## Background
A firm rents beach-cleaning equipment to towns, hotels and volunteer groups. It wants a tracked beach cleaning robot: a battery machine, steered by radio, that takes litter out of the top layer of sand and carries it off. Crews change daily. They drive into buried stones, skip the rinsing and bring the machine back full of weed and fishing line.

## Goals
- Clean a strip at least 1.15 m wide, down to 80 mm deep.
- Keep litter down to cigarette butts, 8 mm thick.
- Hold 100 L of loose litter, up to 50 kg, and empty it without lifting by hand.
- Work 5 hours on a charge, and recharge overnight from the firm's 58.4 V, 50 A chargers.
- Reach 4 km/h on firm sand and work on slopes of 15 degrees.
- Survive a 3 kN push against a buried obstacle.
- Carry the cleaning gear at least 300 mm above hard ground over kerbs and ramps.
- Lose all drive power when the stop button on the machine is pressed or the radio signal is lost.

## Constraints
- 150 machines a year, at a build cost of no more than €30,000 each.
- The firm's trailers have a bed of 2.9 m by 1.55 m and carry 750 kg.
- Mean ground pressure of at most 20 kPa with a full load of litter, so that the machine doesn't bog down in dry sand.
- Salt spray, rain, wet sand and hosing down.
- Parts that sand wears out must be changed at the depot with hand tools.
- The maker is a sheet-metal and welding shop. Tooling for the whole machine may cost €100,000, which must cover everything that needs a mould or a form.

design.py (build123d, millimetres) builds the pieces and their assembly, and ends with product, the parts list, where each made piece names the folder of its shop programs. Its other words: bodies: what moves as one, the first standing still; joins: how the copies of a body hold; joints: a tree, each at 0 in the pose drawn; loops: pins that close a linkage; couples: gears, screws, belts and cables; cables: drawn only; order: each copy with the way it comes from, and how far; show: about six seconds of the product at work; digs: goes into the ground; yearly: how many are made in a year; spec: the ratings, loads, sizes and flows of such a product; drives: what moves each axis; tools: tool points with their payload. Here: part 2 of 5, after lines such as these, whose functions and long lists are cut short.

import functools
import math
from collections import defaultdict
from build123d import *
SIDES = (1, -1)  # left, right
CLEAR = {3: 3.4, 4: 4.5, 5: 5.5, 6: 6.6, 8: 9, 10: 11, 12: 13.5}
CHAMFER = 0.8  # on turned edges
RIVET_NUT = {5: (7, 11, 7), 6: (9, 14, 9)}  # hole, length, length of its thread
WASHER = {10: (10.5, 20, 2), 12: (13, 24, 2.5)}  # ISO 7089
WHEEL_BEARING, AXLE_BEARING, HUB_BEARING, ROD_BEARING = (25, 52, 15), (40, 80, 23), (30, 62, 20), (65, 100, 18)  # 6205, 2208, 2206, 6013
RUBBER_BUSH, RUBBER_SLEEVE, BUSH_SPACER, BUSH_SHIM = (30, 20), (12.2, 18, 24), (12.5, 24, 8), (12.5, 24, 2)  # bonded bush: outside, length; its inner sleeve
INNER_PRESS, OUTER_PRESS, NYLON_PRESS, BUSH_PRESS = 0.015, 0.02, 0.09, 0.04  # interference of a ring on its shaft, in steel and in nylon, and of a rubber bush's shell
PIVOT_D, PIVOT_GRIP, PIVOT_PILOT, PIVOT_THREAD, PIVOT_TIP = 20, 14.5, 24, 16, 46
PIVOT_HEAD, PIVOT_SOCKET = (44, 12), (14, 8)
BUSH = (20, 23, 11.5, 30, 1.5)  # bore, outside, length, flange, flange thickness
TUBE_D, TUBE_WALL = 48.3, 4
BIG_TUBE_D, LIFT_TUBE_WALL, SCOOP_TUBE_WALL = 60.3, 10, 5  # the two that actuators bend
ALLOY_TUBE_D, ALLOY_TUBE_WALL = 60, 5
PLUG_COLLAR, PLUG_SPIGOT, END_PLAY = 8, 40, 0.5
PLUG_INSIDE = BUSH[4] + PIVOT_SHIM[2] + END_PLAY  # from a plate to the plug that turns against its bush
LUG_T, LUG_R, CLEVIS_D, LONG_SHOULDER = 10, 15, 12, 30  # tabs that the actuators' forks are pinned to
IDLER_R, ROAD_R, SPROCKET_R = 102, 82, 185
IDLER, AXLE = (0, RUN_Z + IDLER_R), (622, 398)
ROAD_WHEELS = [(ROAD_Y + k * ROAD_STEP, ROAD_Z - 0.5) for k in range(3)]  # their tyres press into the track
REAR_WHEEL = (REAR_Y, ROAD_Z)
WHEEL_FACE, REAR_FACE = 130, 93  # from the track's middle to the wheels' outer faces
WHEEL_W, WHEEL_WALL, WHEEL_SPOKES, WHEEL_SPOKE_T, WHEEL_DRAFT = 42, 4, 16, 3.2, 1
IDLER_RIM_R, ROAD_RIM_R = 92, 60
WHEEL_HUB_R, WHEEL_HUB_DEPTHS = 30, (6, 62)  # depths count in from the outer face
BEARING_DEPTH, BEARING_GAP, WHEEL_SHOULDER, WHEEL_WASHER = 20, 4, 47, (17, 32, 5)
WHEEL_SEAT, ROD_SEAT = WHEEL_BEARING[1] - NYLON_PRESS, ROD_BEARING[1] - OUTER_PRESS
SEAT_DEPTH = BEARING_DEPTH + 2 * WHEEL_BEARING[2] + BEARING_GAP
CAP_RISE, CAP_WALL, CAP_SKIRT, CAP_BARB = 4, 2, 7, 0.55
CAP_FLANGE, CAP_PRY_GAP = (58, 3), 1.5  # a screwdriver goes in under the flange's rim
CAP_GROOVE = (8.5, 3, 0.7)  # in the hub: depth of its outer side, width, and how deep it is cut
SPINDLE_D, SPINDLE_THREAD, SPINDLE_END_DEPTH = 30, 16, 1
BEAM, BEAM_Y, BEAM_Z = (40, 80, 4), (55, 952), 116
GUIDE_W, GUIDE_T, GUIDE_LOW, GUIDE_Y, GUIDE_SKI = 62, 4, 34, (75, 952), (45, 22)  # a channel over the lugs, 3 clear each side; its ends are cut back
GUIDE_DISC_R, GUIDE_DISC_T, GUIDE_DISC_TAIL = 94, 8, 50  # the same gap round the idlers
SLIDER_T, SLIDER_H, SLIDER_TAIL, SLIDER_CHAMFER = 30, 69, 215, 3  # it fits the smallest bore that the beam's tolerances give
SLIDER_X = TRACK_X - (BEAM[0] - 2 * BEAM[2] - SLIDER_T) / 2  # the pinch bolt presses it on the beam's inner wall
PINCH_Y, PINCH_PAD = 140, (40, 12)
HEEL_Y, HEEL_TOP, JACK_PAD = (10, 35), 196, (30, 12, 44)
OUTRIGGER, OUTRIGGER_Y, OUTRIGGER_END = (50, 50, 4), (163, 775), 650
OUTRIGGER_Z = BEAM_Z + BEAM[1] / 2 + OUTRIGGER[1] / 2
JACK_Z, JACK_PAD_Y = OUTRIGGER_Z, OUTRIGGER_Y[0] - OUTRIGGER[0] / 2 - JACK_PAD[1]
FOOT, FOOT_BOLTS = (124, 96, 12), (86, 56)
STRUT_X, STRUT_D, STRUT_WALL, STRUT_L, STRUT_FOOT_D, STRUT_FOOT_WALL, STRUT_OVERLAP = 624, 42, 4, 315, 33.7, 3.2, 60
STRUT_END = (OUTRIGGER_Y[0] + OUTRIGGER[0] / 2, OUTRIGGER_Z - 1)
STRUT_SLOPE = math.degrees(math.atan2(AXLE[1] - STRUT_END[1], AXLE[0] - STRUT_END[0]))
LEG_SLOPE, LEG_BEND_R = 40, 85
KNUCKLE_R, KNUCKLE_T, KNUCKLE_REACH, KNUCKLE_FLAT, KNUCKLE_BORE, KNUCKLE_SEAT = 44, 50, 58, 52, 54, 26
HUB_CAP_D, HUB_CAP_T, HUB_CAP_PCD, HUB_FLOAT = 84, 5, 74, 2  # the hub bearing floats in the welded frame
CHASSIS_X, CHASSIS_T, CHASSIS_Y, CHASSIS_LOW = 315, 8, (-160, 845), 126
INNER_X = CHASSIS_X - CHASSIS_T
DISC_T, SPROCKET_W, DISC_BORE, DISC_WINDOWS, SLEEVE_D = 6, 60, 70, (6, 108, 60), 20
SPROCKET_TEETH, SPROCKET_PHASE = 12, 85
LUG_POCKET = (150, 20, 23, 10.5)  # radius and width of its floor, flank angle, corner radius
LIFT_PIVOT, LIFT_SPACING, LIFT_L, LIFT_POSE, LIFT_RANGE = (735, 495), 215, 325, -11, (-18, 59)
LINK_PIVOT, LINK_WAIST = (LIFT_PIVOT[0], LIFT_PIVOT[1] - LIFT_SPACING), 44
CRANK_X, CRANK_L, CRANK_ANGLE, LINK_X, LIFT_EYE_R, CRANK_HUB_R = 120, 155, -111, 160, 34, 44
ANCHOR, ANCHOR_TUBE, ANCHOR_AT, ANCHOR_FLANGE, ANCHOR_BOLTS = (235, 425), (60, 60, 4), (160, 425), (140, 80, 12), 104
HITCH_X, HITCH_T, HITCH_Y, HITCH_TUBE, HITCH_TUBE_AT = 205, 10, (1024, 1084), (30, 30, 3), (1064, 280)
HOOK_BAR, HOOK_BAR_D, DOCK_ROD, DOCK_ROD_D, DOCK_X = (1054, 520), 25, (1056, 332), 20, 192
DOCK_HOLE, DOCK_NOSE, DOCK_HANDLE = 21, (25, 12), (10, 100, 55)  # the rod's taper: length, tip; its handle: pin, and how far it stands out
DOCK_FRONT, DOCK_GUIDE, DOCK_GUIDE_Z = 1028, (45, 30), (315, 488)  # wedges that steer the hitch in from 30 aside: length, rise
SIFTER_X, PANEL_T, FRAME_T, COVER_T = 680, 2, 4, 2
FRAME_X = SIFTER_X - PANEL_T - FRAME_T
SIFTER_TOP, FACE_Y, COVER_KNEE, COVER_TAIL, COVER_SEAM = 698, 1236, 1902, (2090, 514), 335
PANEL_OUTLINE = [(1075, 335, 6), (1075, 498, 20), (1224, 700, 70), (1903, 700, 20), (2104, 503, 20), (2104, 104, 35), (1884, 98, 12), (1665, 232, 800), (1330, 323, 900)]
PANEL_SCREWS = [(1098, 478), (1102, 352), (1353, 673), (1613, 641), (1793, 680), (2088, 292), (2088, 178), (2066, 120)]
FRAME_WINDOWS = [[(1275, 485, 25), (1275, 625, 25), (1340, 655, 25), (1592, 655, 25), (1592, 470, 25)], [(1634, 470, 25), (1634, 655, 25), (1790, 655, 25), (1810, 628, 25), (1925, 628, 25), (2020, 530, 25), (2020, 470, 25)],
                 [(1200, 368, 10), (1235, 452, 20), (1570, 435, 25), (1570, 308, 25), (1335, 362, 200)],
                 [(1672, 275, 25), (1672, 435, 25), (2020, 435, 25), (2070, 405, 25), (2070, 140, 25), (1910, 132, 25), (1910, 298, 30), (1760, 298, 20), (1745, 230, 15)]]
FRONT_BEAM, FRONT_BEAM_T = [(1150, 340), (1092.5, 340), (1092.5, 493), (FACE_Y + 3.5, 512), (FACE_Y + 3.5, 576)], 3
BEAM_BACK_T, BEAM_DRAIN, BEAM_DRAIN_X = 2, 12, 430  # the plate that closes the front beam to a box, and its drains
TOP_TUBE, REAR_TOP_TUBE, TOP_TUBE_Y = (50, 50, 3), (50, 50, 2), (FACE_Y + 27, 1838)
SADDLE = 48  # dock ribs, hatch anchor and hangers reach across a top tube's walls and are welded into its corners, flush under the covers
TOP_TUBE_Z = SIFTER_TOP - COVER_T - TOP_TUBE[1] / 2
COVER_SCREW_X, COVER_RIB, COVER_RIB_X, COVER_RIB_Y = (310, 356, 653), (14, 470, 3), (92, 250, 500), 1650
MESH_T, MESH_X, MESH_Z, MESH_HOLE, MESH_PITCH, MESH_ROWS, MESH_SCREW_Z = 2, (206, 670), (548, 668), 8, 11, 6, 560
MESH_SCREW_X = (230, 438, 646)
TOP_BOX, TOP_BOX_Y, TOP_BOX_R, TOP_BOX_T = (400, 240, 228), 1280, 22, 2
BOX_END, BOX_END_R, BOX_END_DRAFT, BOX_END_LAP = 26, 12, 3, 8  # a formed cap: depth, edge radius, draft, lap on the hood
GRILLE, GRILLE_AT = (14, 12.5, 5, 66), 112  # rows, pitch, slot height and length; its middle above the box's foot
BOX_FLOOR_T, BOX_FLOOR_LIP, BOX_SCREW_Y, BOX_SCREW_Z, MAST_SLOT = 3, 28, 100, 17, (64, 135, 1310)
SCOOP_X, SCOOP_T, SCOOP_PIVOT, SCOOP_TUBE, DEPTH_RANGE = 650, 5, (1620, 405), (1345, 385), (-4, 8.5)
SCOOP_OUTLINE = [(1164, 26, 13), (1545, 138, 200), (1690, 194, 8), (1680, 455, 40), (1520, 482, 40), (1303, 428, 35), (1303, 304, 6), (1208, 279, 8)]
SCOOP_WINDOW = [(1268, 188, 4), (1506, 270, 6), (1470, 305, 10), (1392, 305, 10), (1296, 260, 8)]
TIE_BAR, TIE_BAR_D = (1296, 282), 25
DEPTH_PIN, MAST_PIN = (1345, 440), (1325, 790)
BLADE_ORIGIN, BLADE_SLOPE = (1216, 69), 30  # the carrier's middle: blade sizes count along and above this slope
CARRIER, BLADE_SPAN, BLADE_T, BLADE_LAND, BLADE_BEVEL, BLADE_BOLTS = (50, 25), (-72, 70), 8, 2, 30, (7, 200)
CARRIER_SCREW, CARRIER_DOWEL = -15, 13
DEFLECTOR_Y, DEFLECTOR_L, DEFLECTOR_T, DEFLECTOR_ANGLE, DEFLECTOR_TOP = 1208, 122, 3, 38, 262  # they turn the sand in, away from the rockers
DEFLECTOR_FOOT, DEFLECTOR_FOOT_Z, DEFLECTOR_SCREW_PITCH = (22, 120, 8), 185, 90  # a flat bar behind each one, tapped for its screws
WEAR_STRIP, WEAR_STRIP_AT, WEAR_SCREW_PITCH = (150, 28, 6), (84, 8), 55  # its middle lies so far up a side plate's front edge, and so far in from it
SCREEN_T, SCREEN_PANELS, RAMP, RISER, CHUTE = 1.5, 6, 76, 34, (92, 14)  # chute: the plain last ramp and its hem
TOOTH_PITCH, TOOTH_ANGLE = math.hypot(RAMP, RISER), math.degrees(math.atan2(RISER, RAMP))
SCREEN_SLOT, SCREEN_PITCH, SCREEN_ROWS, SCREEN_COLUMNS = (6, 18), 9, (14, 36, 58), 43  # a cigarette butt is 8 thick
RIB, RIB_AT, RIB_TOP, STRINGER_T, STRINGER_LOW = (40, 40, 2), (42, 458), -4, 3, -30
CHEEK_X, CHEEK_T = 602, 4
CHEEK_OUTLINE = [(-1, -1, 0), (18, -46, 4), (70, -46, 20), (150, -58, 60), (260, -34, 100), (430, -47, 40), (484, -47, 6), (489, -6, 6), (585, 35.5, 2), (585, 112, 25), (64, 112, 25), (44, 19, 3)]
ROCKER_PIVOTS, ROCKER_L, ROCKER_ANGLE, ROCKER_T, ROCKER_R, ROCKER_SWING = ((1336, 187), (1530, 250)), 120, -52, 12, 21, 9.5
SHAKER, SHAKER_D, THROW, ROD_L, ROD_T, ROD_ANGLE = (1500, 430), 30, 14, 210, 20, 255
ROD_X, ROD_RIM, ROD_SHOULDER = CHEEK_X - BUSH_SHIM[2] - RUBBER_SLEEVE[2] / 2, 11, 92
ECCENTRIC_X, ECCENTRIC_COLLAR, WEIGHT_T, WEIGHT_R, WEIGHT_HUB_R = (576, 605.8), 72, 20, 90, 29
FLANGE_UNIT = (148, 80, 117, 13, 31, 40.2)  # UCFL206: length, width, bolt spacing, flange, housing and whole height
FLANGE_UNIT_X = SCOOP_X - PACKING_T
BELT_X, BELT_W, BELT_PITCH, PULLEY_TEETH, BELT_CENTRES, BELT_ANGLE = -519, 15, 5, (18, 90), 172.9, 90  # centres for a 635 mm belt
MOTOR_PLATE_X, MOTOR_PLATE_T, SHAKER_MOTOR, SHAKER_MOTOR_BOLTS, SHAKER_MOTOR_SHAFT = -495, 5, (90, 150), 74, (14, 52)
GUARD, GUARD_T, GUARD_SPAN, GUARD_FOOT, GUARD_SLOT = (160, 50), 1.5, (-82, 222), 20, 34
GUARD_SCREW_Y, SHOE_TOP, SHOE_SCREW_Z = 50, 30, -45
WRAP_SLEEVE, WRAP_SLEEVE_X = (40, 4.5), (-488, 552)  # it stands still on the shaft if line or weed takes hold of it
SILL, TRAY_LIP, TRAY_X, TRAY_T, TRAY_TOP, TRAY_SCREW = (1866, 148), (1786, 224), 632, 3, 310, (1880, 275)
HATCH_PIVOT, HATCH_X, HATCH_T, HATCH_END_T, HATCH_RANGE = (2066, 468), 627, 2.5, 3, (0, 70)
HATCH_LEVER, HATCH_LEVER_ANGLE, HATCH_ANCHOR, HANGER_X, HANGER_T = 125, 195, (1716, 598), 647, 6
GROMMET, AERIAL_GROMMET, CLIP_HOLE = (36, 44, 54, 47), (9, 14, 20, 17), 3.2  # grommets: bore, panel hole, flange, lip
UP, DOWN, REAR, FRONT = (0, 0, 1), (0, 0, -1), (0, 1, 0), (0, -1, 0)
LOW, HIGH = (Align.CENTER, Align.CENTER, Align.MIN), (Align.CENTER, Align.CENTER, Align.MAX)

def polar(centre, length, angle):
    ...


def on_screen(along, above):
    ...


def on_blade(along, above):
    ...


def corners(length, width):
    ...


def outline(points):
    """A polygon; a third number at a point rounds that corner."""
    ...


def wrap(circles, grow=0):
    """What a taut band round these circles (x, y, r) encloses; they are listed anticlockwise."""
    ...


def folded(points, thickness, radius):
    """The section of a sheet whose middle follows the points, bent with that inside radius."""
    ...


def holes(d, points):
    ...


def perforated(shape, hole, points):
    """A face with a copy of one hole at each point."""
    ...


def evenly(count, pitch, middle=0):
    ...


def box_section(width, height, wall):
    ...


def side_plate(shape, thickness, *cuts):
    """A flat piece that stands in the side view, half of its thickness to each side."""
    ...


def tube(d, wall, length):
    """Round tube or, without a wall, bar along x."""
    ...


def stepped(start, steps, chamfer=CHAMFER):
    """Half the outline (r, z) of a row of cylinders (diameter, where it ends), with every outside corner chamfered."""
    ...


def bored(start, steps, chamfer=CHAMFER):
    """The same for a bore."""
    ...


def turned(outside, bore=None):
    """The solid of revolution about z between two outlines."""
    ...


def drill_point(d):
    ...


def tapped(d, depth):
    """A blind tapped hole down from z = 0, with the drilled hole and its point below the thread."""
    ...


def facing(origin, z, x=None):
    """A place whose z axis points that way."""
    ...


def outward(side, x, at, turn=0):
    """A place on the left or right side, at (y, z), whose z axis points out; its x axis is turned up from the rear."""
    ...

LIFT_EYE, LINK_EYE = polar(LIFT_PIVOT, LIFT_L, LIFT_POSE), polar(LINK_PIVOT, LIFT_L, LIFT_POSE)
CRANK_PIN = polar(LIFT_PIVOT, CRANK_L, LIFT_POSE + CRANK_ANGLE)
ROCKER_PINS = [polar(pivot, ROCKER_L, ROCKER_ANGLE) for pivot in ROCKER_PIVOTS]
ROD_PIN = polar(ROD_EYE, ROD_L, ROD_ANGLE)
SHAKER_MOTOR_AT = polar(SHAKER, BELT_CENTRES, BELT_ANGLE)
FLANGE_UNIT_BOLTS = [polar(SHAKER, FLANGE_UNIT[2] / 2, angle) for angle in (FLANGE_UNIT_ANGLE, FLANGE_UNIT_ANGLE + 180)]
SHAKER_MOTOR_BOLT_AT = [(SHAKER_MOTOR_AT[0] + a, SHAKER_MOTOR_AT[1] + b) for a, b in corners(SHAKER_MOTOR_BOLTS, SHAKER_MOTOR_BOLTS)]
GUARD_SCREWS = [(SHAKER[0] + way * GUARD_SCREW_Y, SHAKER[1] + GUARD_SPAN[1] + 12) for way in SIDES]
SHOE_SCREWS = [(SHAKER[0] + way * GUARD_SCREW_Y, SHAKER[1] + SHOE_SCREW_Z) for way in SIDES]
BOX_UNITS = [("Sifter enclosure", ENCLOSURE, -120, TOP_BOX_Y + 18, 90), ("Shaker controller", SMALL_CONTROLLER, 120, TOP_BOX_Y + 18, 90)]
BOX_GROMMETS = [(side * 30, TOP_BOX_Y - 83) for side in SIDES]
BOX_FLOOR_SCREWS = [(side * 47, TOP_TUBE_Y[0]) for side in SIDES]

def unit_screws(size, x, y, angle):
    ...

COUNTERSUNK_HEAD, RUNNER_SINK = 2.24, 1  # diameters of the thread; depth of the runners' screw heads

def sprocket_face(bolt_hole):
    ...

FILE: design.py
def make_sprocket_disc():
    """One on each side of the sprocket keeps the track's lugs in their pockets."""
    with BuildPart() as disc:
        extrude(sprocket_face(CLEAR[12]), amount=DISC_T)
    return disc.part


def make_sprocket():
    """Steel sleeves in its bolt holes take the clamping and the torque."""
    floor, width, flank, radius = LUG_POCKET
    mouth = polar((floor, width / 2), 50, flank)
    with BuildPart() as sprocket:
        with BuildSketch():
            add(sprocket_face(SLEEVE_D + 0.2))
            with PolarLocations(0, SPROCKET_TEETH):
                add(outline([(floor, width / 2, radius), (floor, -width / 2, radius), (mouth[0], -mouth[1]), mouth]), mode=Mode.SUBTRACT)
            fillet([v for v in vertices() if abs(math.hypot(v.X, v.Y) - SPROCKET_R) < 0.01], 8)
        extrude(amount=SPROCKET_W)
    return sprocket.part


# ---- Track frame
LEG_KNEE = (OUTRIGGER_Y[1], AXLE[1] - (OUTRIGGER_Y[1] - AXLE[0]) * math.tan(math.radians(LEG_SLOPE)))
LEG_PATH = [polar(AXLE, KNUCKLE_REACH, -LEG_SLOPE), LEG_KNEE, (OUTRIGGER_Y[1], OUTRIGGER_Z + OUTRIGGER[1] / 2)]
STRUT_FOOT_L = math.dist(AXLE, STRUT_END) - KNUCKLE_REACH - STRUT_L + STRUT_OVERLAP
OUTRIGGER_L = OUTRIGGER_END - CHASSIS_X - FOOT[2]
JACK_HOLE_X, JACK_HOLE_D = SLIDER_X - OUTRIGGER_END + OUTRIGGER_L / 2, 16
HUB_CAP = stepped(HUB_BEARING[2] + HUB_FLOAT - KNUCKLE_SEAT, [(HUB_BEARING[1] - 0.1, 0), (HUB_CAP_D, HUB_CAP_T), (56, HUB_CAP_T + 3)])
HUB_CAP_SCREWS = [polar((0, 0), HUB_CAP_PCD / 2, angle) for angle in (60, 180, 300)]
KNUCKLE_SPREAD = (180 - STRUT_SLOPE - LEG_SLOPE) / 2
HUB_CAP_TAP = (4, 10)
GUIDE_SCREWS = [(0, y) for y in evenly(8, 115, sum(GUIDE_Y) / 2)]


def make_wheel_beam():
    with BuildPart() as beam:
        with BuildSketch(Plane.XZ.offset(-BEAM_Y[0])):
            with Locations((0, BEAM_Z)):
                add(box_section(*BEAM))
        extrude(amount=BEAM_Y[0] - BEAM_Y[1])
        with BuildSketch(Plane.YZ):
            add(holes(SPINDLE_D + 0.2, ROAD_WHEELS + [REAR_WHEEL]))
            add(holes(CLEAR[12], [(PINCH_Y, BEAM_Z)]))
        extrude(amount=BEAM[0], both=True, mode=Mode.SUBTRACT)
        with BuildSketch():  # tapped in its lower wall, for the track guide
            add(holes(6, GUIDE_SCREWS))
        extrude(amount=BEAM_Z, mode=Mode.SUBTRACT)
    return beam.part


def make_track_guide():
    """The lugs of the ground run pass through it."""
    half, top, (front, rear), (length, rise) = (GUIDE_W + GUIDE_T) / 2, BEAM_Z - (BEAM[1] + GUIDE_T) / 2, GUIDE_Y, GUIDE_SKI
    with BuildPart() as guide:
        with BuildSketch(Plane.XZ.offset(-front)):
            add(folded([(-half, GUIDE_LOW), (-half, top), (half, top), (half, GUIDE_LOW)], GUIDE_T, GUIDE_T))
        extrude(amount=front - rear)
        with BuildSketch(Plane.YZ):
            for end, inward in ((front, length), (rear, -length)):
                add(outline([(end, GUIDE_LOW), (end + inward, GUIDE_LOW), (end, GUIDE_LOW + rise)][::1 if inward > 0 else -1]))
        extrude(amount=GUIDE_W, both=True, mode=Mode.SUBTRACT)
        with BuildSketch():
            add(holes(CLEAR[6], GUIDE_SCREWS))
        extrude(amount=BEAM_Z, mode=Mode.SUBTRACT)
    return guide.part


def make_guide_disc():
    """One stands on each side of the lugs as they go round the idlers."""
    with BuildSketch() as shape:
        add(holes(2 * GUIDE_DISC_R, [IDLER]))
        split(bisect_by=Plane.YZ.offset(GUIDE_DISC_TAIL), keep=Keep.BOTTOM)
        fillet(vertices().group_by(Axis.X)[-1], 12)
    return side_plate(shape.sketch, GUIDE_DISC_T, holes(SPINDLE_D + 0.2, [IDLER]))


def slider_outline():
    low, high = BEAM_Z - SLIDER_H / 2, BEAM_Z + SLIDER_H / 2
    return outline([(-32, low, 20), (SLIDER_TAIL, low, 8), (SLIDER_TAIL, high, 8), (HEEL_Y[1], high, 6), (HEEL_Y[1], HEEL_TOP, 5),
                    (HEEL_Y[0], HEEL_TOP, 5), (HEEL_Y[0], high + 5, 6), (-32, high + 5, 22)])


def make_slider():
    """Its tail is chamfered to clear the beam's inside corners."""
    with BuildPart() as slider:
        add(side_plate(slider_outline(), SLIDER_T, holes(SPINDLE_D + 0.2, [IDLER])))
        chamfer([edge for face in slider.faces().filter_by(Plane.YZ) for edge in face.outer_wire().edges()], SLIDER_CHAMFER)
        with Locations(facing((0, HEEL_Y[0], JACK_Z), (0, 1, 0))):
            Cylinder(6, HEEL_Y[1] - HEEL_Y[0], align=LOW, mode=Mode.SUBTRACT)
    return slider.part


def make_pinch_pad():
    with BuildSketch() as shape:
        RectangleRounded(PINCH_PAD[0], PINCH_PAD[0], 6)
    return side_plate(shape.sketch, PINCH_PAD[1], holes(12, [(0, 0)]))


def make_jack_pad():
    with BuildPart() as pad:
        with BuildSketch(Plane.XZ):
            add(outline([(-JACK_PAD[0] / 2, 0), (JACK_PAD[0] / 2, 0), (JACK_PAD[0] / 2, JACK_PAD[2], 6), (-JACK_PAD[0] / 2, JACK_PAD[2], 6)]))
            add(holes(CLEAR[12], [(0, OUTRIGGER[1] / 2)]), mode=Mode.SUBTRACT)
        extrude(amount=-JACK_PAD[1])
    return pad.part


def make_outrigger():
    """The jack screw's end goes into the front one; the rear one lies with its hole on the beam."""
    with BuildPart() as outrigger:
        add(side_plate(box_section(*OUTRIGGER), OUTRIGGER_L))
        with Locations((JACK_HOLE_X, 0)):
            Cylinder(JACK_HOLE_D / 2, OUTRIGGER[1], align=HIGH, mode=Mode.SUBTRACT)
    return outrigger.part


def make_outrigger_foot():
    return side_plate(outline([(a, b, 10) for a, b in (corners(*FOOT[:2])[k] for k in (0, 2, 3, 1))]), FOOT[2], holes(CLEAR[12], corners(*FOOT_BOLTS)), holes(16, [(0, 0)]))


def make_knuckle():
    """The hub of the track frame, with a flat for the strut and one for the leg, either side of +x."""
    flat = [(*polar(polar((0, 0), KNUCKLE_REACH, KNUCKLE_SPREAD), way * KNUCKLE_FLAT / 2, KNUCKLE_SPREAD + 90), 3) for way in (-1, 1)]
    half = [*flat, (*polar((0, 0), KNUCKLE_R - 2, KNUCKLE_SPREAD + 75), 0)]
    with BuildPart() as knuckle:
        with BuildSketch():
            Circle(KNUCKLE_R)
            add(outline([(KNUCKLE_R + 4, 0, 25), *half, *[(x, -y, r) for x, y, r in reversed(half)]]))
            Circle(KNUCKLE_BORE / 2, mode=Mode.SUBTRACT)
        extrude(amount=-KNUCKLE_T)
        CounterSinkHole(HUB_BEARING[1] / 2, HUB_BEARING[1] / 2 + CHAMFER, KNUCKLE_SEAT + HUB_FLOAT, 90)
        with Locations(*HUB_CAP_SCREWS):
            add(tapped(*HUB_CAP_TAP), mode=Mode.SUBTRACT)
    return knuckle.part


def make_hub_cap():
    with BuildPart() as cap:
        add(turned(HUB_CAP))
        with Locations(*HUB_CAP_SCREWS):
            Hole(CLEAR[4] / 2)
    return cap.part


def make_strut():
    return tube(STRUT_D, STRUT_WALL, STRUT_L)


def make_strut_foot():
    """Slides in the strut; its mitred end lies on the front outrigger."""
    with BuildPart() as foot:
        add(Pos(STRUT_FOOT_L / 2 - 20) * tube(STRUT_FOOT_D, STRUT_FOOT_WALL, STRUT_FOOT_L + 40))
        split(bisect_by=Plane((0, 0, 0), z_dir=(*polar((0, 0), 1, -STRUT_SLOPE), 0)))
    return foot.part


def make_leg():
    with BuildPart() as leg:
        with BuildLine(Plane.YZ) as path:
            FilletPolyline(LEG_PATH, radius=LEG_BEND_R)
        with BuildSketch(Plane((0, *LEG_PATH[-1]))):
            Circle(STRUT_D / 2)
            Circle(STRUT_D / 2 - STRUT_WALL, mode=Mode.SUBTRACT)
        sweep(path=path.line)
    return leg.part


def spindle_profile(face):
    """From the middle out: body, bearing seat, thread relief, thread."""
    seat, end = face - BEARING_DEPTH - 0.5, face - SPINDLE_END_DEPTH
    steps = [(SPINDLE_THREAD, -seat - 3), (SPINDLE_THREAD - 3, -seat), (WHEEL_BEARING[0] - 0.01, SEAT_DEPTH - face), (SPINDLE_D, face - SEAT_DEPTH),
             (WHEEL_BEARING[0] - 0.01, seat), (SPINDLE_THREAD - 3, seat + 3), (SPINDLE_THREAD, end)]
    return stepped(-end, steps)


def make_spindle():
    return turned(spindle_profile(WHEEL_FACE))


def make_rear_spindle():
    return turned(spindle_profile(REAR_FACE))


# ---- Wheels: the outer face lies at z = 0
def rim_crown(rim):
    """The rim's outside, highest at the mould's parting, which keys the tyre."""
    edge = rim - WHEEL_W / 2 * math.tan(math.radians(WHEEL_DRAFT))
    return [(edge, -WHEEL_W), (rim, -WHEEL_W / 2), (edge, 0)]


def wheel_seats():
    """The bore from the inner end out: a seat for each bearing, with a shoulder between them."""
    inner = WHEEL_BEARING[2] - SEAT_DEPTH
    return bored(-WHEEL_HUB_DEPTHS[1], [(WHEEL_SEAT, inner), (WHEEL_SHOULDER, inner + BEARING_GAP), (WHEEL_SEAT, -WHEEL_HUB_DEPTHS[0])], 0.6)


def wheel(rim, seats):
    slope, (top, bottom) = math.tan(math.radians(WHEEL_DRAFT)), (-depth for depth in WHEEL_HUB_DEPTHS)
    web_top, web_bottom = WHEEL_WALL / 2 - WHEEL_W / 2, -WHEEL_WALL / 2 - WHEEL_W / 2
    inside, lean = rim - WHEEL_WALL - 1, -web_top * slope
    outside = [(WHEEL_HUB_R - (web_bottom - bottom) * slope, bottom), (WHEEL_HUB_R, web_bottom), (inside, web_bottom), (inside + lean, -WHEEL_W), *rim_crown(rim),
               (inside + lean, 0), (inside, web_top), (WHEEL_HUB_R, web_top), (WHEEL_HUB_R - (top - web_top) * slope, top)]
    with BuildPart() as spoke:
        with BuildSketch(Plane.YZ.offset(WHEEL_HUB_R - 2)):
            half = WHEEL_SPOKE_T / 2
            add(outline([(-half, web_top - 1), (half, web_top - 1), (half - lean, -1), (lean - half, -1)]))
        extrude(amount=inside + 3.5 - WHEEL_HUB_R)
        split(bisect_by=Plane((WHEEL_HUB_R - 2, 0, top - 0.5), z_dir=(-0.3, 0, 1)), keep=Keep.BOTTOM)
    with BuildPart() as part:
        add(turned(outside, seats))
        with PolarLocations(0, WHEEL_SPOKES):
            add(spoke.part)
    return part.part


def tyre(rim, radius):
    """It is stretched over the rim's crown and bonded."""
    return turned([(radius - 4, -WHEEL_W), (radius - 1, 1 - WHEEL_W), (radius, 4 - WHEEL_W), (radius, -4), (radius - 1, -1), (radius - 4, 0)], rim_crown(rim)[::2])


def grooved_seats():
    """The seats with the groove that the cap snaps into."""
    (depth, width, cut), r, seats = CAP_GROOVE, WHEEL_SEAT / 2, wheel_seats()
    return [*seats[:-2], (r, -depth - width), (r + cut, -depth - width), (r + cut, -depth), (r, -depth), *seats[-2:]]


def make_idler():
    return wheel(IDLER_RIM_R, grooved_seats())


def make_road_wheel():
    return wheel(ROAD_RIM_R, grooved_seats())


def make_idler_tyre():
    return tyre(IDLER_RIM_R, IDLER_R)


def make_road_tyre():
    return tyre(ROAD_RIM_R, ROAD_R)


CAP_LEDGE, CAP_LAND = -CAP_GROOVE[0] - CAP_BARB - 0.1, 1
CAP_CREST = CAP_LEDGE - CAP_LAND


def make_wheel_cap():
    """The barb on its skirt has a long lead-in and a 45 degree return; it is prised out by its flange."""
    seat, skirt, hub, rim = WHEEL_SEAT / 2, WHEEL_SEAT / 2 - 0.05, -WHEEL_HUB_DEPTHS[0], CAP_FLANGE[0] / 2
    end, top = hub - CAP_SKIRT, hub + CAP_FLANGE[1]
    outside = [(skirt - 0.7, end), (seat + CAP_BARB, CAP_CREST), (seat + CAP_BARB, CAP_LEDGE), (skirt, CAP_LEDGE + CAP_BARB + 0.05), (skirt, hub), (seat + 1.3, hub), (seat + 1.5, hub + CAP_PRY_GAP),
               (rim, hub + CAP_PRY_GAP), (rim - 0.05, top), (skirt, top), (skirt - 0.2, CAP_RISE - 1.5, 4), (8, CAP_RISE), (0, CAP_RISE)]
    inside = [(skirt - CAP_WALL, end), (skirt - CAP_WALL - 0.3, CAP_RISE - CAP_WALL - 1.3, 2), (8, CAP_RISE - CAP_WALL), (0, CAP_RISE - CAP_WALL)]
    return turned(outside, inside)


# ---- Pivots and lift
PIVOT_PIN = stepped(-PIVOT_TIP, [(PIVOT_THREAD, -PIVOT_PILOT - 4), (PIVOT_THREAD - 3, -PIVOT_PILOT), (PIVOT_D - 0.03, PIVOT_GRIP), (PIVOT_HEAD[0], PIVOT_GRIP + PIVOT_HEAD[1])])
TUBE_PLUG, ALLOY_PLUG = (stepped(-PLUG_COLLAR - PLUG_SPIGOT, [(d - 2 * wall - 0.5, -PLUG_COLLAR), (d - 0.3, 0)]) for d, wall in ((TUBE_D, TUBE_WALL), (ALLOY_TUBE_D, ALLOY_TUBE_WALL)))
PLUG_PILOT = [(PIVOT_D / 2, -PIVOT_PILOT), (PIVOT_D / 2, -CHAMFER), (PIVOT_D / 2 + CHAMFER, 0)]
# Half the distance between the plates that each cross tube turns in
CHASSIS_SPAN, HITCH_SPAN, FRAME_SPAN, HANGER_SPAN = INNER_X, HITCH_X - HITCH_T / 2, FRAME_X, HANGER_X - HANGER_T / 2
ANCHOR_L = 2 * (INNER_X - WASHER[12][2] - ANCHOR_FLANGE[2])


def make_pivot_pin():
    key, depth = PIVOT_SOCKET
    top = PIVOT_GRIP + PIVOT_HEAD[1]
    with BuildPart() as pin:
        add(turned(PIVOT_PIN))
        with BuildSketch(Plane.XY.offset(top)):
            RegularPolygon(key / 2, 6, major_radius=False)
        extrude(amount=-depth, mode=Mode.SUBTRACT)
        add(turned([(key / 2, top), (key / 2, top - depth - 2)], [(0, top), (0, top - depth - 2 - drill_point(key))]), mode=Mode.SUBTRACT)
    return pin.part


def plug(outside):
    return turned(outside, [(PIVOT_THREAD / 2, outside[0][1]), (PIVOT_THREAD / 2, -PIVOT_PILOT), *PLUG_PILOT])


def make_tube_plug():
    return plug(TUBE_PLUG)


def make_alloy_plug():
    return plug(ALLOY_PLUG)


def plugged_length(span):
    return 2 * (span - PLUG_INSIDE - PLUG_COLLAR)


def make_lift_tube():
    return tube(BIG_TUBE_D, LIFT_TUBE_WALL, plugged_length(CHASSIS_SPAN))


def make_link_tube():
    return tube(TUBE_D, TUBE_WALL, plugged_length(CHASSIS_SPAN))


def make_hitch_tube():
    return tube(TUBE_D, TUBE_WALL, plugged_length(HITCH_SPAN))


def make_lift_crank():
    with BuildSketch() as shape:
        add(wrap([(*LIFT_PIVOT, CRANK_HUB_R), (*LIFT_EYE, LIFT_EYE_R)]))
        add(wrap([(*LIFT_PIVOT, CRANK_HUB_R), (*CRANK_PIN, LUG_R)]))
        fillet(shape.vertices().sort_by_distance((*polar(LIFT_PIVOT, CRANK_HUB_R + 5, LIFT_POSE + CRANK_ANGLE / 2), 0))[0], 20)
    return side_plate(shape.sketch, LUG_T, holes(BIG_TUBE_D + 0.3, [LIFT_PIVOT]), holes(TUBE_D + 0.3, [LIFT_EYE]), holes(CLEVIS_D + 0.2, [CRANK_PIN]))


def make_lift_link():
    """It is waisted to clear the cross tube."""
    with BuildSketch() as shape:
        add(wrap([(*LINK_PIVOT, LINK_WAIST / 2), (*LINK_EYE, LINK_WAIST / 2)]))
        add(holes(2 * LIFT_EYE_R, [LINK_PIVOT, LINK_EYE]))
        fillet([v for v in vertices() if abs((Vector(v) - Vector(LINK_PIVOT)).cross(Vector(polar((0, 0), 1, LIFT_POSE))).length - LINK_WAIST / 2) < 0.01], 30)
    return side_plate(shape.sketch, LUG_T, holes(TUBE_D + 0.3, [LINK_PIVOT, LINK_EYE]))


def make_anchor_tube():
    return side_plate(box_section(*ANCHOR_TUBE), ANCHOR_L)


def make_anchor_flange():
    with BuildSketch() as shape:
        RectangleRounded(*ANCHOR_FLANGE[:2], 12)
    return side_plate(shape.sketch, ANCHOR_FLANGE[2], holes(12, [(way * ANCHOR_BOLTS / 2, 0) for way in SIDES]), holes(16, [(0, 0)]))


def make_anchor_lug():
    y = ANCHOR_AT[0] + ANCHOR_TUBE[0] / 2
    with BuildSketch() as shape:
        add(outline([(y, ANCHOR[1] - 22), (ANCHOR[0], ANCHOR[1] - LUG_R), (ANCHOR[0], ANCHOR[1] + LUG_R), (y, ANCHOR[1] + 22)]))
        add(holes(2 * LUG_R, [ANCHOR]))
    return side_plate(shape.sketch, LUG_T, holes(CLEVIS_D + 0.2, [ANCHOR]))


def make_hitch_plate():
    """Hooks under the dock's bar; the dock rod goes through it lower down."""
    front, rear = HITCH_Y
    y, z = HOOK_BAR
    r = HOOK_BAR_D / 2 + 0.25
    with BuildSketch() as shape:
        add(outline([(front, LINK_EYE[1] - 30, 25), (rear, LINK_EYE[1] - 30, 25), (rear, z + 20, 4), (y + r + 5, z + 20, 2), (y + r, z, 0), (y - r, z, 0), (y - r - 5, z + 20, 2), (front, z + 20, 4)]))
        add(holes(2 * r, [(y, z + 0.25)]), mode=Mode.SUBTRACT)
    return side_plate(shape.sketch, HITCH_T, holes(BUSH[1], [LIFT_EYE, LINK_EYE]), holes(DOCK_HOLE, [DOCK_ROD]))


def make_hitch_brace():
    return side_plate(box_section(*HITCH_TUBE), 2 * HITCH_SPAN)


DOCK_ROD_PIN_X = HITCH_X + HITCH_T / 2 + 1.8
HOOK_BAR_L = 2 * HITCH_X + 60
DOCK_ROD_ENDS = (-DOCK_ROD_PIN_X - 8 - DOCK_NOSE[0], DOCK_ROD_PIN_X + DOCK_HANDLE[2] + 12)
DOCK_ROD_PROFILE = [(DOCK_NOSE[1] / 2, DOCK_ROD_ENDS[0]), (DOCK_ROD_D / 2, DOCK_ROD_ENDS[0] + DOCK_NOSE[0]), (DOCK_ROD_D / 2, DOCK_ROD_ENDS[1] - CHAMFER), (DOCK_ROD_D / 2 - CHAMFER, DOCK_ROD_ENDS[1])]
DOCK_ROD_HOLES = [(-DOCK_ROD_PIN_X, CLIP_HOLE), (DOCK_ROD_PIN_X, CLIP_HOLE), (DOCK_ROD_PIN_X + DOCK_HANDLE[2], DOCK_HANDLE[0])]


def make_dock_rod():
    """Along z, nose first, with its cross holes along x."""
    with BuildPart() as rod:
        add(turned(DOCK_ROD_PROFILE))
        for z, d in DOCK_ROD_HOLES:
            with Locations(facing((0, 0, z), (1, 0, 0))):
                Hole(d / 2)
    return rod.part


# ---- Sifter frame
BOX_SCREWS = [(TOP_BOX_Y + way * BOX_SCREW_Y, SIFTER_TOP + BOX_SCREW_Z) for way in SIDES]
BOX_UNIT_SCREWS = [at for _, *unit in BOX_UNITS for at in unit_screws(*unit)]
FRONT_TUBE_SCREW_X = (*COVER_SCREW_X, BOX_FLOOR_SCREWS[0][0])
TUBE_UNDERSIDE = TOP_TUBE_Z - TOP_TUBE[1] / 2


def make_side_frame():
    with BuildSketch() as shape:
        add(outline(PANEL_OUTLINE))
        offset(amount=-2)
    return side_plate(shape.sketch, FRAME_T, *map(outline, FRAME_WINDOWS), holes(5, [*PANEL_SCREWS, TRAY_SCREW]),
                      holes(BUSH[1], [SCOOP_PIVOT, SILL]), holes(PIVOT_HEAD[0] + 3, [HATCH_PIVOT]))


def make_side_panel():
    return side_plate(outline(PANEL_OUTLINE), PANEL_T, holes(CLEAR[5], PANEL_SCREWS), holes(PIVOT_HEAD[0] + 2, [SCOOP_PIVOT, SILL]))


def make_front_beam():
    with BuildPart() as beam:
        add(side_plate(folded(FRONT_BEAM, FRONT_BEAM_T, FRONT_BEAM_T), 2 * FRAME_X))
        with BuildSketch(Plane.XZ.offset(-FRONT_BEAM[-1][0])):
            add(holes(RIVET_NUT[5][0], [(side * x, MESH_SCREW_Z) for side in SIDES for x in MESH_SCREW_X]))
        extrude(amount=FRONT_BEAM_T, both=True, mode=Mode.SUBTRACT)
    return beam.part


def top_tube(size, screws):
    with BuildPart() as part:
        add(side_plate(box_section(*size), 2 * FRAME_X))
        with BuildSketch():
            add(holes(RIVET_NUT[6][0], [(side * x, 0) for side in SIDES for x in screws]))
        extrude(amount=TOP_TUBE[1], mode=Mode.SUBTRACT)
    return part.part


def make_front_top_tube():
    return top_tube(TOP_TUBE, FRONT_TUBE_SCREW_X)


def make_rear_top_tube():
    return top_tube(REAR_TOP_TUBE, COVER_SCREW_X)


def on_beam(y, face=1):
    """The height of the upper (1) or lower (-1) face of the front beam's shelf."""
    rise = (FRONT_BEAM[3][1] - FRONT_BEAM[2][1]) / (FRONT_BEAM[3][0] - FRONT_BEAM[2][0])
    return FRONT_BEAM[2][1] + rise * (y - FRONT_BEAM[2][0]) + face * FRONT_BEAM_T / 2 * math.hypot(1, rise)


GUSSET_FOOT, GUSSET_KNEE = (FRONT_BEAM[0][0], FRONT_BEAM[0][1] + FRONT_BEAM_T / 2), (FACE_Y - 20, on_beam(FACE_Y - 20, -1) - 15)
BEAM_BACK_SLOPE = math.degrees(math.atan2(GUSSET_KNEE[1] - GUSSET_FOOT[1], GUSSET_KNEE[0] - GUSSET_FOOT[0]))
BEAM_BACK_W = 182  # from the beam's lip up to its shelf


def make_dock_gusset():
    """Inside the front beam, it ties the dock lug below to the dock rib above."""
    web, foot, back = FRONT_BEAM[1][0] + FRONT_BEAM_T / 2, GUSSET_FOOT[1], GUSSET_KNEE[0]
    return side_plate(outline([(web, foot, 6), GUSSET_FOOT, (*GUSSET_KNEE, 10), (back, on_beam(back, -1), 0), (web, on_beam(web, -1), 6)]), LUG_T)


def make_beam_back():
    """It lies on the gussets and is seam-welded all round, so that the beam carries the sifter's overhang to the dock as a torsion box."""
    with BuildPart() as plate:
        with BuildSketch():
            Rectangle(2 * FRAME_X, BEAM_BACK_W, align=(Align.CENTER, Align.MIN))
            add(holes(BEAM_DRAIN, [(k * BEAM_DRAIN_X, 0) for k in (-1, 0, 1)]), mode=Mode.SUBTRACT)
        extrude(amount=-BEAM_BACK_T)
    return plate.part


def make_dock_rib():
    """Carries the hook bar; it lies on the front beam and reaches up under the top tube."""
    face, back = FRONT_BEAM[1][0] - FRONT_BEAM_T / 2, FACE_Y + 2
    shape = outline([(DOCK_FRONT, 472, 10), (face, 472, 0), (face, on_beam(face), 0), (back, on_beam(back), 8), (back, 584, 0), (back + SADDLE, 610, 8),
                     (back + SADDLE, TUBE_UNDERSIDE, 0), (back - 8, TUBE_UNDERSIDE, 0), (DOCK_FRONT, 542, 20)])
    return side_plate(shape, LUG_T, holes(HOOK_BAR_D + 0.2, [HOOK_BAR]))


def make_dock_lug():
    """Hung on the hook, the sifter leans with this toe on the hitch brace: the holes line up, and the rod carries no weight."""
    face, under = FRONT_BEAM[1][0] - FRONT_BEAM_T / 2, FRONT_BEAM[1][1] - FRONT_BEAM_T / 2
    toe, foot = HITCH_TUBE_AT[0] + HITCH_TUBE[0] / 2, HITCH_TUBE_AT[1] - 14
    shape = outline([(DOCK_FRONT, 306, 3), (toe, 306, 3), (toe, foot + 10, 0), (toe + 6, foot, 0), (toe + 26, foot, 8), (face + 55, under - 8, 3), (face + 55, under, 0),
                     (face, under, 0), (face, 370, 0), (DOCK_FRONT, 356, 20)])
    return side_plate(shape, LUG_T, holes(DOCK_HOLE, [DOCK_ROD]))


def make_dock_guide():
    """It is notched over the nose of a dock rib or lug, whose outer face is x = 0."""
    length, rise = DOCK_GUIDE
    with BuildPart() as guide:
        with BuildSketch():
            add(outline([(0, 0), (-LUG_T, 0), (-LUG_T, 15), (-rise - 6, 15, 5), (-rise - 6, -length, 3), (-rise, -length, 3)]))
        extrude(amount=LUG_T / 2, both=True)
    return guide.part


def make_hook_bar():
    return tube(HOOK_BAR_D, 0, HOOK_BAR_L)


def actuator_tab(points, pin):
    """A plate from these points out to a rounded eye for an actuator's pin."""
    way = math.degrees(math.atan2(points[0][1] + points[-1][1] - 2 * pin[1], points[0][0] + points[-1][0] - 2 * pin[0]))
    with BuildSketch() as shape:
        add(outline([*points, polar(pin, LUG_R, way + 90), polar(pin, LUG_R, way - 90)]))
        add(holes(2 * LUG_R, [pin]))
    return side_plate(shape.sketch, LUG_T, holes(CLEVIS_D + 0.2, [pin]))


def make_mast():
    back, top = TOP_TUBE_Y[0] + TOP_TUBE[0] / 2, SIFTER_TOP - COVER_T
    return actuator_tab([(back - 42, top + 25, 10), (back - 42, top, 0), (back, top, 0), (back, top - 42, 0), (back + 14, top - 42, 4), (back + 14, top + 50, 20)], MAST_PIN)

def make_hatch_anchor():
    front = TOP_TUBE_Y[1] - TOP_TUBE[0] / 2
    return actuator_tab([(front - 30, TUBE_UNDERSIDE - 22, 30), (front + SADDLE, TUBE_UNDERSIDE - 16, 5), (front + SADDLE, TUBE_UNDERSIDE, 0), (front, TUBE_UNDERSIDE, 0),
                         (front, TUBE_UNDERSIDE + SADDLE, 0), (front - 14, TUBE_UNDERSIDE + SADDLE, 5)], HATCH_ANCHOR)


def make_hatch_hanger():
    back = TOP_TUBE_Y[1] + TOP_TUBE[0] / 2
    with BuildSketch() as shape:
        add(outline([(back - SADDLE, TUBE_UNDERSIDE - 14, 5), polar(HATCH_PIVOT, 28, 228), polar(HATCH_PIVOT, 28, 48), (back + 26, TUBE_UNDERSIDE + SADDLE, 10),
                     (back, TUBE_UNDERSIDE + SADDLE), (back, TUBE_UNDERSIDE), (back - SADDLE, TUBE_UNDERSIDE)]))
        add(holes(56, [HATCH_PIVOT]))
    return side_plate(shape.sketch, HANGER_T, holes(BUSH[1], [HATCH_PIVOT]))


# ---- Sifter covers
SIDE_COVER_X = sum(COVER_SCREW_X[1:]) / 2
MESH_MIDDLE = sum(MESH_X) / 2


def top_cover(width, screws, under_box=False):
    top = SIFTER_TOP - COVER_T / 2
    with BuildPart() as cover:
        add(side_plate(folded([(FACE_Y - COVER_T / 2, 650), (FACE_Y - COVER_T / 2, top), (COVER_KNEE, top), COVER_TAIL], COVER_T, 4), width))
        with BuildSketch(Plane.XY.offset(top)):
            add(holes(CLEAR[6], screws))
            if under_box:
                add(holes(12, [at for at in BOX_UNIT_SCREWS if at[1] > FACE_Y]))  # room for rivet nuts
                with Locations((0, MAST_SLOT[2])):
                    RectangleRounded(*MAST_SLOT[:2], 8)
        extrude(amount=COVER_T, both=True, mode=Mode.SUBTRACT)
    return cover.part


def make_side_cover():
    return top_cover(2 * (SIDE_COVER_X - COVER_SEAM - 1), [(x - SIDE_COVER_X, y) for x in COVER_SCREW_X[1:] for y in TOP_TUBE_Y])


def make_middle_cover():
    return top_cover(2 * (COVER_SEAM - 1), [(side * COVER_SCREW_X[0], y) for side in SIDES for y in TOP_TUBE_Y] + BOX_FLOOR_SCREWS, under_box=True)


def make_cover_rib():
    with BuildPart() as rib:
        with BuildSketch():
            SlotOverall(COVER_RIB[1], COVER_RIB[0], rotation=90)
        extrude(amount=COVER_RIB[2])
    return rib.part


def make_mesh_panel():
    width, height, middle = MESH_X[1] - MESH_X[0], MESH_Z[1] - MESH_Z[0], sum(MESH_Z) / 2
    grid = [(x, z) for x in evenly(width // MESH_PITCH - 1, MESH_PITCH) for z in evenly(MESH_ROWS, MESH_PITCH, middle + 4)]
    sheet = perforated(Pos(0, middle) * Rectangle(width, height), Rectangle(MESH_HOLE, MESH_HOLE), grid)
    with BuildPart() as panel:
        extrude(Plane.XZ * sheet, amount=MESH_T, dir=REAR)
        with Locations(*[facing((x - MESH_MIDDLE, 0, MESH_SCREW_Z), FRONT) for x in MESH_SCREW_X]):
            Hole(CLEAR[5] / 2)
    return panel.part


def make_box_floor():
    x, z = TOP_BOX[0] / 2 - TOP_BOX_T - BOX_FLOOR_T / 2, SIFTER_TOP + BOX_FLOOR_T / 2
    with BuildPart() as floor:
        with BuildSketch(Plane.XZ.offset(-TOP_BOX_Y)):
            add(folded([(-x, z + BOX_FLOOR_LIP), (-x, z), (x, z), (x, z + BOX_FLOOR_LIP)], BOX_FLOOR_T, BOX_FLOOR_T))
        extrude(amount=TOP_BOX[1] / 2 - 2 * TOP_BOX_T - 1, both=True)
        with Locations(*[(x, TOP_BOX_Y + y, z) for x, y in corners(*TOP_BOX[:2])]):  # clear of the ends' rounded edges
            Box(2 * BOX_END, 2 * (BOX_END_R + 2), 4 * BOX_FLOOR_LIP, mode=Mode.SUBTRACT)
        with BuildSketch(Plane.XY.offset(z)):
            add(holes(CLEAR[6], BOX_FLOOR_SCREWS))
            add(holes(RIVET_NUT[5][0], BOX_UNIT_SCREWS))
            add(holes(GROMMET[1], BOX_GROMMETS))
            with Locations((0, MAST_SLOT[2])):
                RectangleRounded(*MAST_SLOT[:2], 8)
        extrude(amount=BOX_FLOOR_T, both=True, mode=Mode.SUBTRACT)
        with BuildSketch(Plane.YZ):
            add(holes(RIVET_NUT[5][0], BOX_SCREWS))
        extrude(amount=TOP_BOX[0], both=True, mode=Mode.SUBTRACT)
    return floor.part


def make_box_hood():
    inset = 1.5 * TOP_BOX_T + BOX_END_LAP * math.tan(math.radians(BOX_END_DRAFT)) + 0.05  # its ends lie inside the caps
    half, top = TOP_BOX[1] / 2 - inset, SIFTER_TOP + TOP_BOX[2] - inset
    section = [(TOP_BOX_Y - half, SIFTER_TOP), (TOP_BOX_Y - half, top), (TOP_BOX_Y + half, top), (TOP_BOX_Y + half, SIFTER_TOP)]
    return side_plate(folded(section, TOP_BOX_T, TOP_BOX_R - inset - TOP_BOX_T / 2), TOP_BOX[0] - 2 * (BOX_END - BOX_END_LAP))


def box_end_form(inset, below=0):
    """The cap as a solid, so far inside its skin and so far beyond its rim. Its face lies on z = 0 and its foot on x = 0."""
    grow = below * math.tan(math.radians(BOX_END_DRAFT)) - inset
    with BuildPart() as form:
        with BuildSketch(Plane.XY.offset(-BOX_END - below)):
            with Locations((TOP_BOX[2] + grow, 0)):
                RectangleRounded(TOP_BOX[2] + 2 * TOP_BOX_R, TOP_BOX[1] + 2 * grow, TOP_BOX_R + grow, align=(Align.MAX, Align.CENTER))
        extrude(amount=BOX_END + below - inset, taper=BOX_END_DRAFT)
        fillet(form.faces().sort_by(Axis.Z)[-1].edges(), BOX_END_R - inset)
    return form.part


GRILLE_SLOTS = [(x, y) for x in evenly(*GRILLE[:2], GRILLE_AT) for y in evenly(2, GRILLE[3] + 6)]
BOX_END_HOLES = [(BOX_SCREW_Z, way * BOX_SCREW_Y) for way in SIDES]


def make_box_end():
    with BuildPart() as end:
        add(box_end_form(0))
        add(box_end_form(TOP_BOX_T), mode=Mode.SUBTRACT)
        split(bisect_by=Plane.YZ.offset(0.5))  # its trimmed foot stays clear of the cover
        with BuildSketch():
            with Locations(*GRILLE_SLOTS):
                SlotOverall(GRILLE[3], GRILLE[2], rotation=90)
            add(holes(CLEAR[5], BOX_END_HOLES))
        extrude(amount=-2 * TOP_BOX_T, mode=Mode.SUBTRACT)
    return end.part


# ---- Scoop. Blade, carrier and screen are drawn level, y along their slopes
TIE_BAR_TAP, CARRIER_TAP, CARRIER_DOWEL_D, CARRIER_DOWEL_L, CARRIER_DOWEL_DEPTH = (8, 18), (10, 22), 10, 30, 26
BLADE_BOLT_X, BLADE_COUNTERSINK = evenly(*BLADE_BOLTS), 18
SCREEN_FIELD = 2 * CHEEK_X / 3  # between stringers
BUSH_HOLE = RUBBER_SLEEVE[0]
# The foot's front corner lies on the back of the deflector
DEFLECTOR_FOOT_Y = DEFLECTOR_Y + DEFLECTOR_T / 2 * math.sin(math.radians(DEFLECTOR_ANGLE)) + DEFLECTOR_FOOT[2] / math.tan(math.radians(DEFLECTOR_ANGLE)) + DEFLECTOR_FOOT[0] / 2
DEFLECTOR_SCREWS = [(DEFLECTOR_FOOT_Y, z) for z in evenly(2, DEFLECTOR_SCREW_PITCH, DEFLECTOR_FOOT_Z)]
WEAR_SLOPE = math.degrees(math.atan2(SCOOP_OUTLINE[-1][1] - SCOOP_OUTLINE[0][1], SCOOP_OUTLINE[-1][0] - SCOOP_OUTLINE[0][0]))
WEAR_AT = polar(polar(SCOOP_OUTLINE[0], WEAR_STRIP_AT[0], WEAR_SLOPE), WEAR_STRIP_AT[1], WEAR_SLOPE - 90)
WEAR_SCREWS = [polar(WEAR_AT, along, WEAR_SLOPE) for along in evenly(3, WEAR_SCREW_PITCH)]


def make_scoop_plate():
    return side_plate(outline(SCOOP_OUTLINE), SCOOP_T, outline(SCOOP_WINDOW), holes(TUBE_D + 0.3, [SCOOP_PIVOT]), holes(CLEAR[12], FLANGE_UNIT_BOLTS),
                      holes(BUSH_HOLE, ROCKER_PIVOTS), holes(CLEAR[8], [TIE_BAR]), holes(CLEAR[10], [on_blade(CARRIER_SCREW, 0)]),
                      holes(CARRIER_DOWEL_D, [on_blade(CARRIER_DOWEL, 0)]), holes(10, [SCOOP_TUBE]),
                      holes(6, WEAR_SCREWS), holes(CLEAR[6], DEFLECTOR_SCREWS))


def make_deflector():
    """y runs in from its front edge; its foot follows the blade, 2 above it."""
    y, z = on_blade(0, CARRIER[1] / 2 + BLADE_T + 2)
    front, rear = (z + (DEFLECTOR_Y + along * math.cos(math.radians(DEFLECTOR_ANGLE)) + 1 - y) * math.tan(math.radians(BLADE_SLOPE)) for along in (0, DEFLECTOR_L))
    return side_plate(outline([(0, front), (DEFLECTOR_L, rear, 8), (DEFLECTOR_L, DEFLECTOR_TOP - 30, 25), (0, DEFLECTOR_TOP)]), DEFLECTOR_T)


def make_deflector_foot():
    with BuildSketch() as shape:
        Rectangle(*DEFLECTOR_FOOT[:2])
    return side_plate(shape.sketch, DEFLECTOR_FOOT[2], holes(6, [(0, z) for z in evenly(2, DEFLECTOR_SCREW_PITCH)]))


def make_wear_strip():
    """Both ends are alike, so that it can be turned end for end when the lower one is worn."""
    with BuildPart() as strip:
        with BuildSketch():
            Rectangle(*WEAR_STRIP[:2])
        extrude(amount=WEAR_STRIP[2])
        with Locations(*[(x, 0, WEAR_STRIP[2]) for x in evenly(3, WEAR_SCREW_PITCH)]):
            CounterSinkHole(CLEAR[6] / 2, 6 * COUNTERSUNK_HEAD / 2, counter_sink_angle=90)
    return strip.part


def make_frame_tube():
    return tube(TUBE_D, TUBE_WALL, plugged_length(FRAME_SPAN))


def make_scoop_tube():
    return tube(BIG_TUBE_D, SCOOP_TUBE_WALL, 2 * SCOOP_X)


def make_depth_lug():
    return side_plate(wrap([(*SCOOP_TUBE, 41), (*DEPTH_PIN, LUG_R)]), LUG_T, holes(BIG_TUBE_D + 0.3, [SCOOP_TUBE]), holes(CLEVIS_D + 0.2, [DEPTH_PIN]))


def make_motor_plate():
    """The motor slides in slots to tension the belt; the shaker shaft comes up into the notch."""
    y, low, top, half = SHAKER[0], SHAKER[1] + GUARD_SPAN[0], SHAKER[1] + GUARD_SPAN[1] + GUARD_FOOT + 2, GUARD[0] / 2 + 3
    with BuildSketch() as cuts:
        with Locations((y, low)):
            SlotCenterToCenter(-2 * GUARD_SPAN[0], GUARD_SLOT, rotation=BELT_ANGLE)
        with Locations(SHAKER_MOTOR_AT):
            SlotCenterToCenter(8, 40, rotation=BELT_ANGLE)
        with Locations(*SHAKER_MOTOR_BOLT_AT):
            SlotCenterToCenter(8, CLEAR[6], rotation=BELT_ANGLE)
    shape = outline([(SCOOP_TUBE[0] - 38, low, 35), (y + half + 10, low, 10), (SCOOP_PIVOT[0] + 34, SCOOP_PIVOT[1] - 22, 20), (SCOOP_PIVOT[0] + 34, SCOOP_PIVOT[1] + 26, 20), (y + half, 480, 40),
                     (y + half, top, 6), (y - half, top, 6), (y - half, 460, 40), (SCOOP_TUBE[0] - 38, SCOOP_TUBE[1] + 32, 35)])
    return side_plate(shape, MOTOR_PLATE_T, cuts.sketch, holes(BIG_TUBE_D + 0.3, [SCOOP_TUBE]), holes(TUBE_D + 0.3, [SCOOP_PIVOT]), holes(5, GUARD_SCREWS + SHOE_SCREWS))


def make_belt_guard():
    """x runs along the belt from the shaker shaft; its walls stand on the motor plate, at z = 0."""
    half, height, foot, relief, (low, top) = GUARD[0] / 2, GUARD[1], GUARD_T / 2, 2.5, GUARD_SPAN
    with BuildPart() as guard:
        with BuildSketch(Plane.YZ.offset(low)):
            add(folded([(-half, 0), (-half, height), (half, height), (half, 0)], GUARD_T, GUARD_T))
        extrude(amount=top - low - relief)
        with BuildSketch(Plane.XZ):
            add(folded([(low, height), (top, height), (top, foot), (top + GUARD_FOOT, foot)], GUARD_T, GUARD_T))
        extrude(amount=half - relief, both=True)
        with BuildSketch():
            add(holes(CLEAR[5], [(z - SHAKER[1], y - SHAKER[0]) for y, z in GUARD_SCREWS]))
            with Locations((low, 0)):  # it slips down over the shaker shaft
                SlotCenterToCenter(-2 * low, GUARD_SLOT)
        extrude(amount=2 * height, mode=Mode.SUBTRACT)
    return guard.part


def make_guard_shoe():
    """Drawn as the guard is. From below it closes the guard's foot, its slot and the motor plate's notch."""
    back, front, low = -MOTOR_PLATE_T - GUARD_T / 2, GUARD[1] + GUARD_T, GUARD_SPAN[0] - 1.5 * GUARD_T
    with BuildPart() as shoe:
        with BuildSketch(Plane.XZ):
            add(folded([(-WRAP_SLEEVE[0] / 2 - 2, back), (low, back), (low, front), (SHOE_TOP, front)], GUARD_T, GUARD_T))
        extrude(amount=GUARD[0] / 2 + GUARD_T, both=True)
        with BuildSketch():
            with Locations((SHOE_TOP, 0)):
                SlotCenterToCenter(2 * SHOE_TOP, GUARD_SLOT)
        extrude(amount=2 * front, mode=Mode.SUBTRACT)
        with BuildSketch():
            add(holes(CLEAR[5], [(z - SHAKER[1], y - SHAKER[0]) for y, z in SHOE_SCREWS]))
        extrude(amount=2 * back, mode=Mode.SUBTRACT)
    return shoe.part


def make_wrap_sleeve():
    return tube(*WRAP_SLEEVE, WRAP_SLEEVE_X[1] - WRAP_SLEEVE_X[0])


def make_tie_bar():
    with BuildPart() as bar:
        add(tube(TIE_BAR_D, 0, 2 * SCOOP_X))
        for side in SIDES:
            add(outward(side, SCOOP_X, (0, 0)) * tapped(*TIE_BAR_TAP), mode=Mode.SUBTRACT)
    return bar.part


def make_blade_carrier():
    with BuildPart() as carrier:
        Box(2 * SCOOP_X, *CARRIER)
        with Locations(*[(x, 0) for x in BLADE_BOLT_X]):
            Hole(4)
        for side in SIDES:
            add(outward(side, SCOOP_X, (CARRIER_SCREW, 0)) * tapped(*CARRIER_TAP), mode=Mode.SUBTRACT)
            seat = turned([(CARRIER_DOWEL_D / 2, 0), (CARRIER_DOWEL_D / 2, -CARRIER_DOWEL_DEPTH)], [(0, 0), (0, -CARRIER_DOWEL_DEPTH - drill_point(CARRIER_DOWEL_D))])
            add(outward(side, SCOOP_X, (CARRIER_DOWEL, 0)) * seat, mode=Mode.SUBTRACT)
    return carrier.part


def make_blade():
    front, rear = BLADE_SPAN
    bevel = (BLADE_T - BLADE_LAND) / math.tan(math.radians(BLADE_BEVEL))
    with BuildPart() as blade:
        add(side_plate(outline([(front, 0), (rear, 0), (rear, BLADE_T), (front + bevel, BLADE_T), (front, BLADE_LAND)]), 2 * SCOOP_X - 2))
        with Locations(*[(x, 0, BLADE_T) for x in BLADE_BOLT_X]):
            CounterSinkHole(CLEAR[8] / 2, BLADE_COUNTERSINK / 2, counter_sink_angle=90)
    return blade.part


def make_screen_cheek():
    return side_plate(outline([(*on_screen(s, n), r) for s, n, r in CHEEK_OUTLINE]), CHEEK_T, holes(BUSH_HOLE, [*ROCKER_PINS, ROD_PIN]),
                      holes(24, ROCKER_PIVOTS))  # the upper bolts go in through these


def make_screen_rib():
    return side_plate(box_section(*RIB), 2 * CHEEK_X)


def on_tooth(k, along, above):
    """A point of the screen, from the top of the ramp in that valley."""
    return polar(polar((k * TOOTH_PITCH, 0), along, TOOTH_ANGLE), above, TOOTH_ANGLE + 90)


def make_screen_stringer():
    """It stands on the ribs and carries every tooth."""
    teeth = [point for k in range(SCREEN_PANELS) for point in (on_tooth(k, -SCREEN_T, -SCREEN_T), (*on_tooth(k, RAMP - SCREEN_T, -SCREEN_T), 3))]
    tail = [(RIB_AT[1], STRINGER_LOW), (RIB_AT[1] + RIB[0] / 2, RIB_TOP), on_tooth(SCREEN_PANELS - 1, RAMP - SCREEN_T, 8 - RISER)]  # clear of the tray's lip
    with BuildSketch() as shape:
        add(outline([(12, STRINGER_LOW, 3), *tail, *teeth[::-1]]))
        with Locations(*[(at, RIB_TOP) for at in RIB_AT]):
            Rectangle(RIB[0] + 0.4, RIB[1], align=(Align.CENTER, Align.MAX), mode=Mode.SUBTRACT)
    return side_plate(shape.sketch, STRINGER_T)


def tooth(ramp, riser):
    """A ramp along y with its top at z = 0, which starts under the riser before it."""
    half = SCREEN_T / 2
    return side_plate(folded([(-SCREEN_T, -half), (ramp - half, -half), (ramp - half, -riser)], SCREEN_T, SCREEN_T), 2 * CHEEK_X)


def make_screen_panel():
    with BuildPart() as panel:
        add(tooth(RAMP, RISER))
        with BuildSketch():
            with Locations(*[(x, y) for field in evenly(3, SCREEN_FIELD) for x in evenly(SCREEN_COLUMNS, SCREEN_PITCH, field) for y in SCREEN_ROWS]):
                SlotOverall(SCREEN_SLOT[1], SCREEN_SLOT[0], rotation=90)
        extrude(amount=-SCREEN_T, mode=Mode.SUBTRACT)
    return panel.part


def make_screen_chute():
    return tooth(*CHUTE)


def make_rocker():
    with BuildPart() as rocker:
        with BuildSketch():
            SlotCenterToCenter(ROCKER_L, 2 * ROCKER_R)
            add(holes(RUBBER_BUSH[0], [(way * ROCKER_L / 2, 0) for way in SIDES]), mode=Mode.SUBTRACT)
        extrude(amount=ROCKER_T / 2, both=True)
    return rocker.part


def make_shaker_rod():
    """Its bearing is pressed in from above, against a shoulder."""
    with BuildPart() as rod:
        with BuildSketch():
            Circle(ROD_BEARING[1] / 2 + ROD_RIM)
            add(wrap([(0, 0, 14), (ROD_L, 0, 12)]))
            add(holes(2 * ROCKER_R, [(ROD_L, 0)]))
            fillet([v for v in vertices() if 30 < v.X < ROD_L and abs(v.Y) > 5], 25)
            Circle(ROD_SHOULDER / 2, mode=Mode.SUBTRACT)
            add(holes(RUBBER_BUSH[0], [(ROD_L, 0)]), mode=Mode.SUBTRACT)
        extrude(amount=ROD_T / 2, both=True)
        with Locations((0, 0, ROD_T / 2)):
            CounterSinkHole(ROD_SEAT / 2, ROD_SEAT / 2 + CHAMFER, ROD_BEARING[2], 90)
    return rod.part


SHAKER_L = 2 * FLANGE_UNIT_X - 6
ECCENTRIC = stepped(0, [(ROD_BEARING[0] + INNER_PRESS, ROD_X + ROD_T / 2 - ECCENTRIC_X[0]), (ECCENTRIC_COLLAR, ECCENTRIC_X[1] - ECCENTRIC_X[0])], 0.5)


def flange_unit_face(hole):
    length, width, spacing, *_ = FLANGE_UNIT
    ear = (length - spacing) / 2
    with BuildSketch() as face:
        add(wrap([(-spacing / 2, 0, ear), (0, 0, width / 2), (spacing / 2, 0, ear), (0, 0, width / 2)]))
        add(holes(hole, [(way * spacing / 2, 0) for way in SIDES]), mode=Mode.SUBTRACT)
    return face.sketch
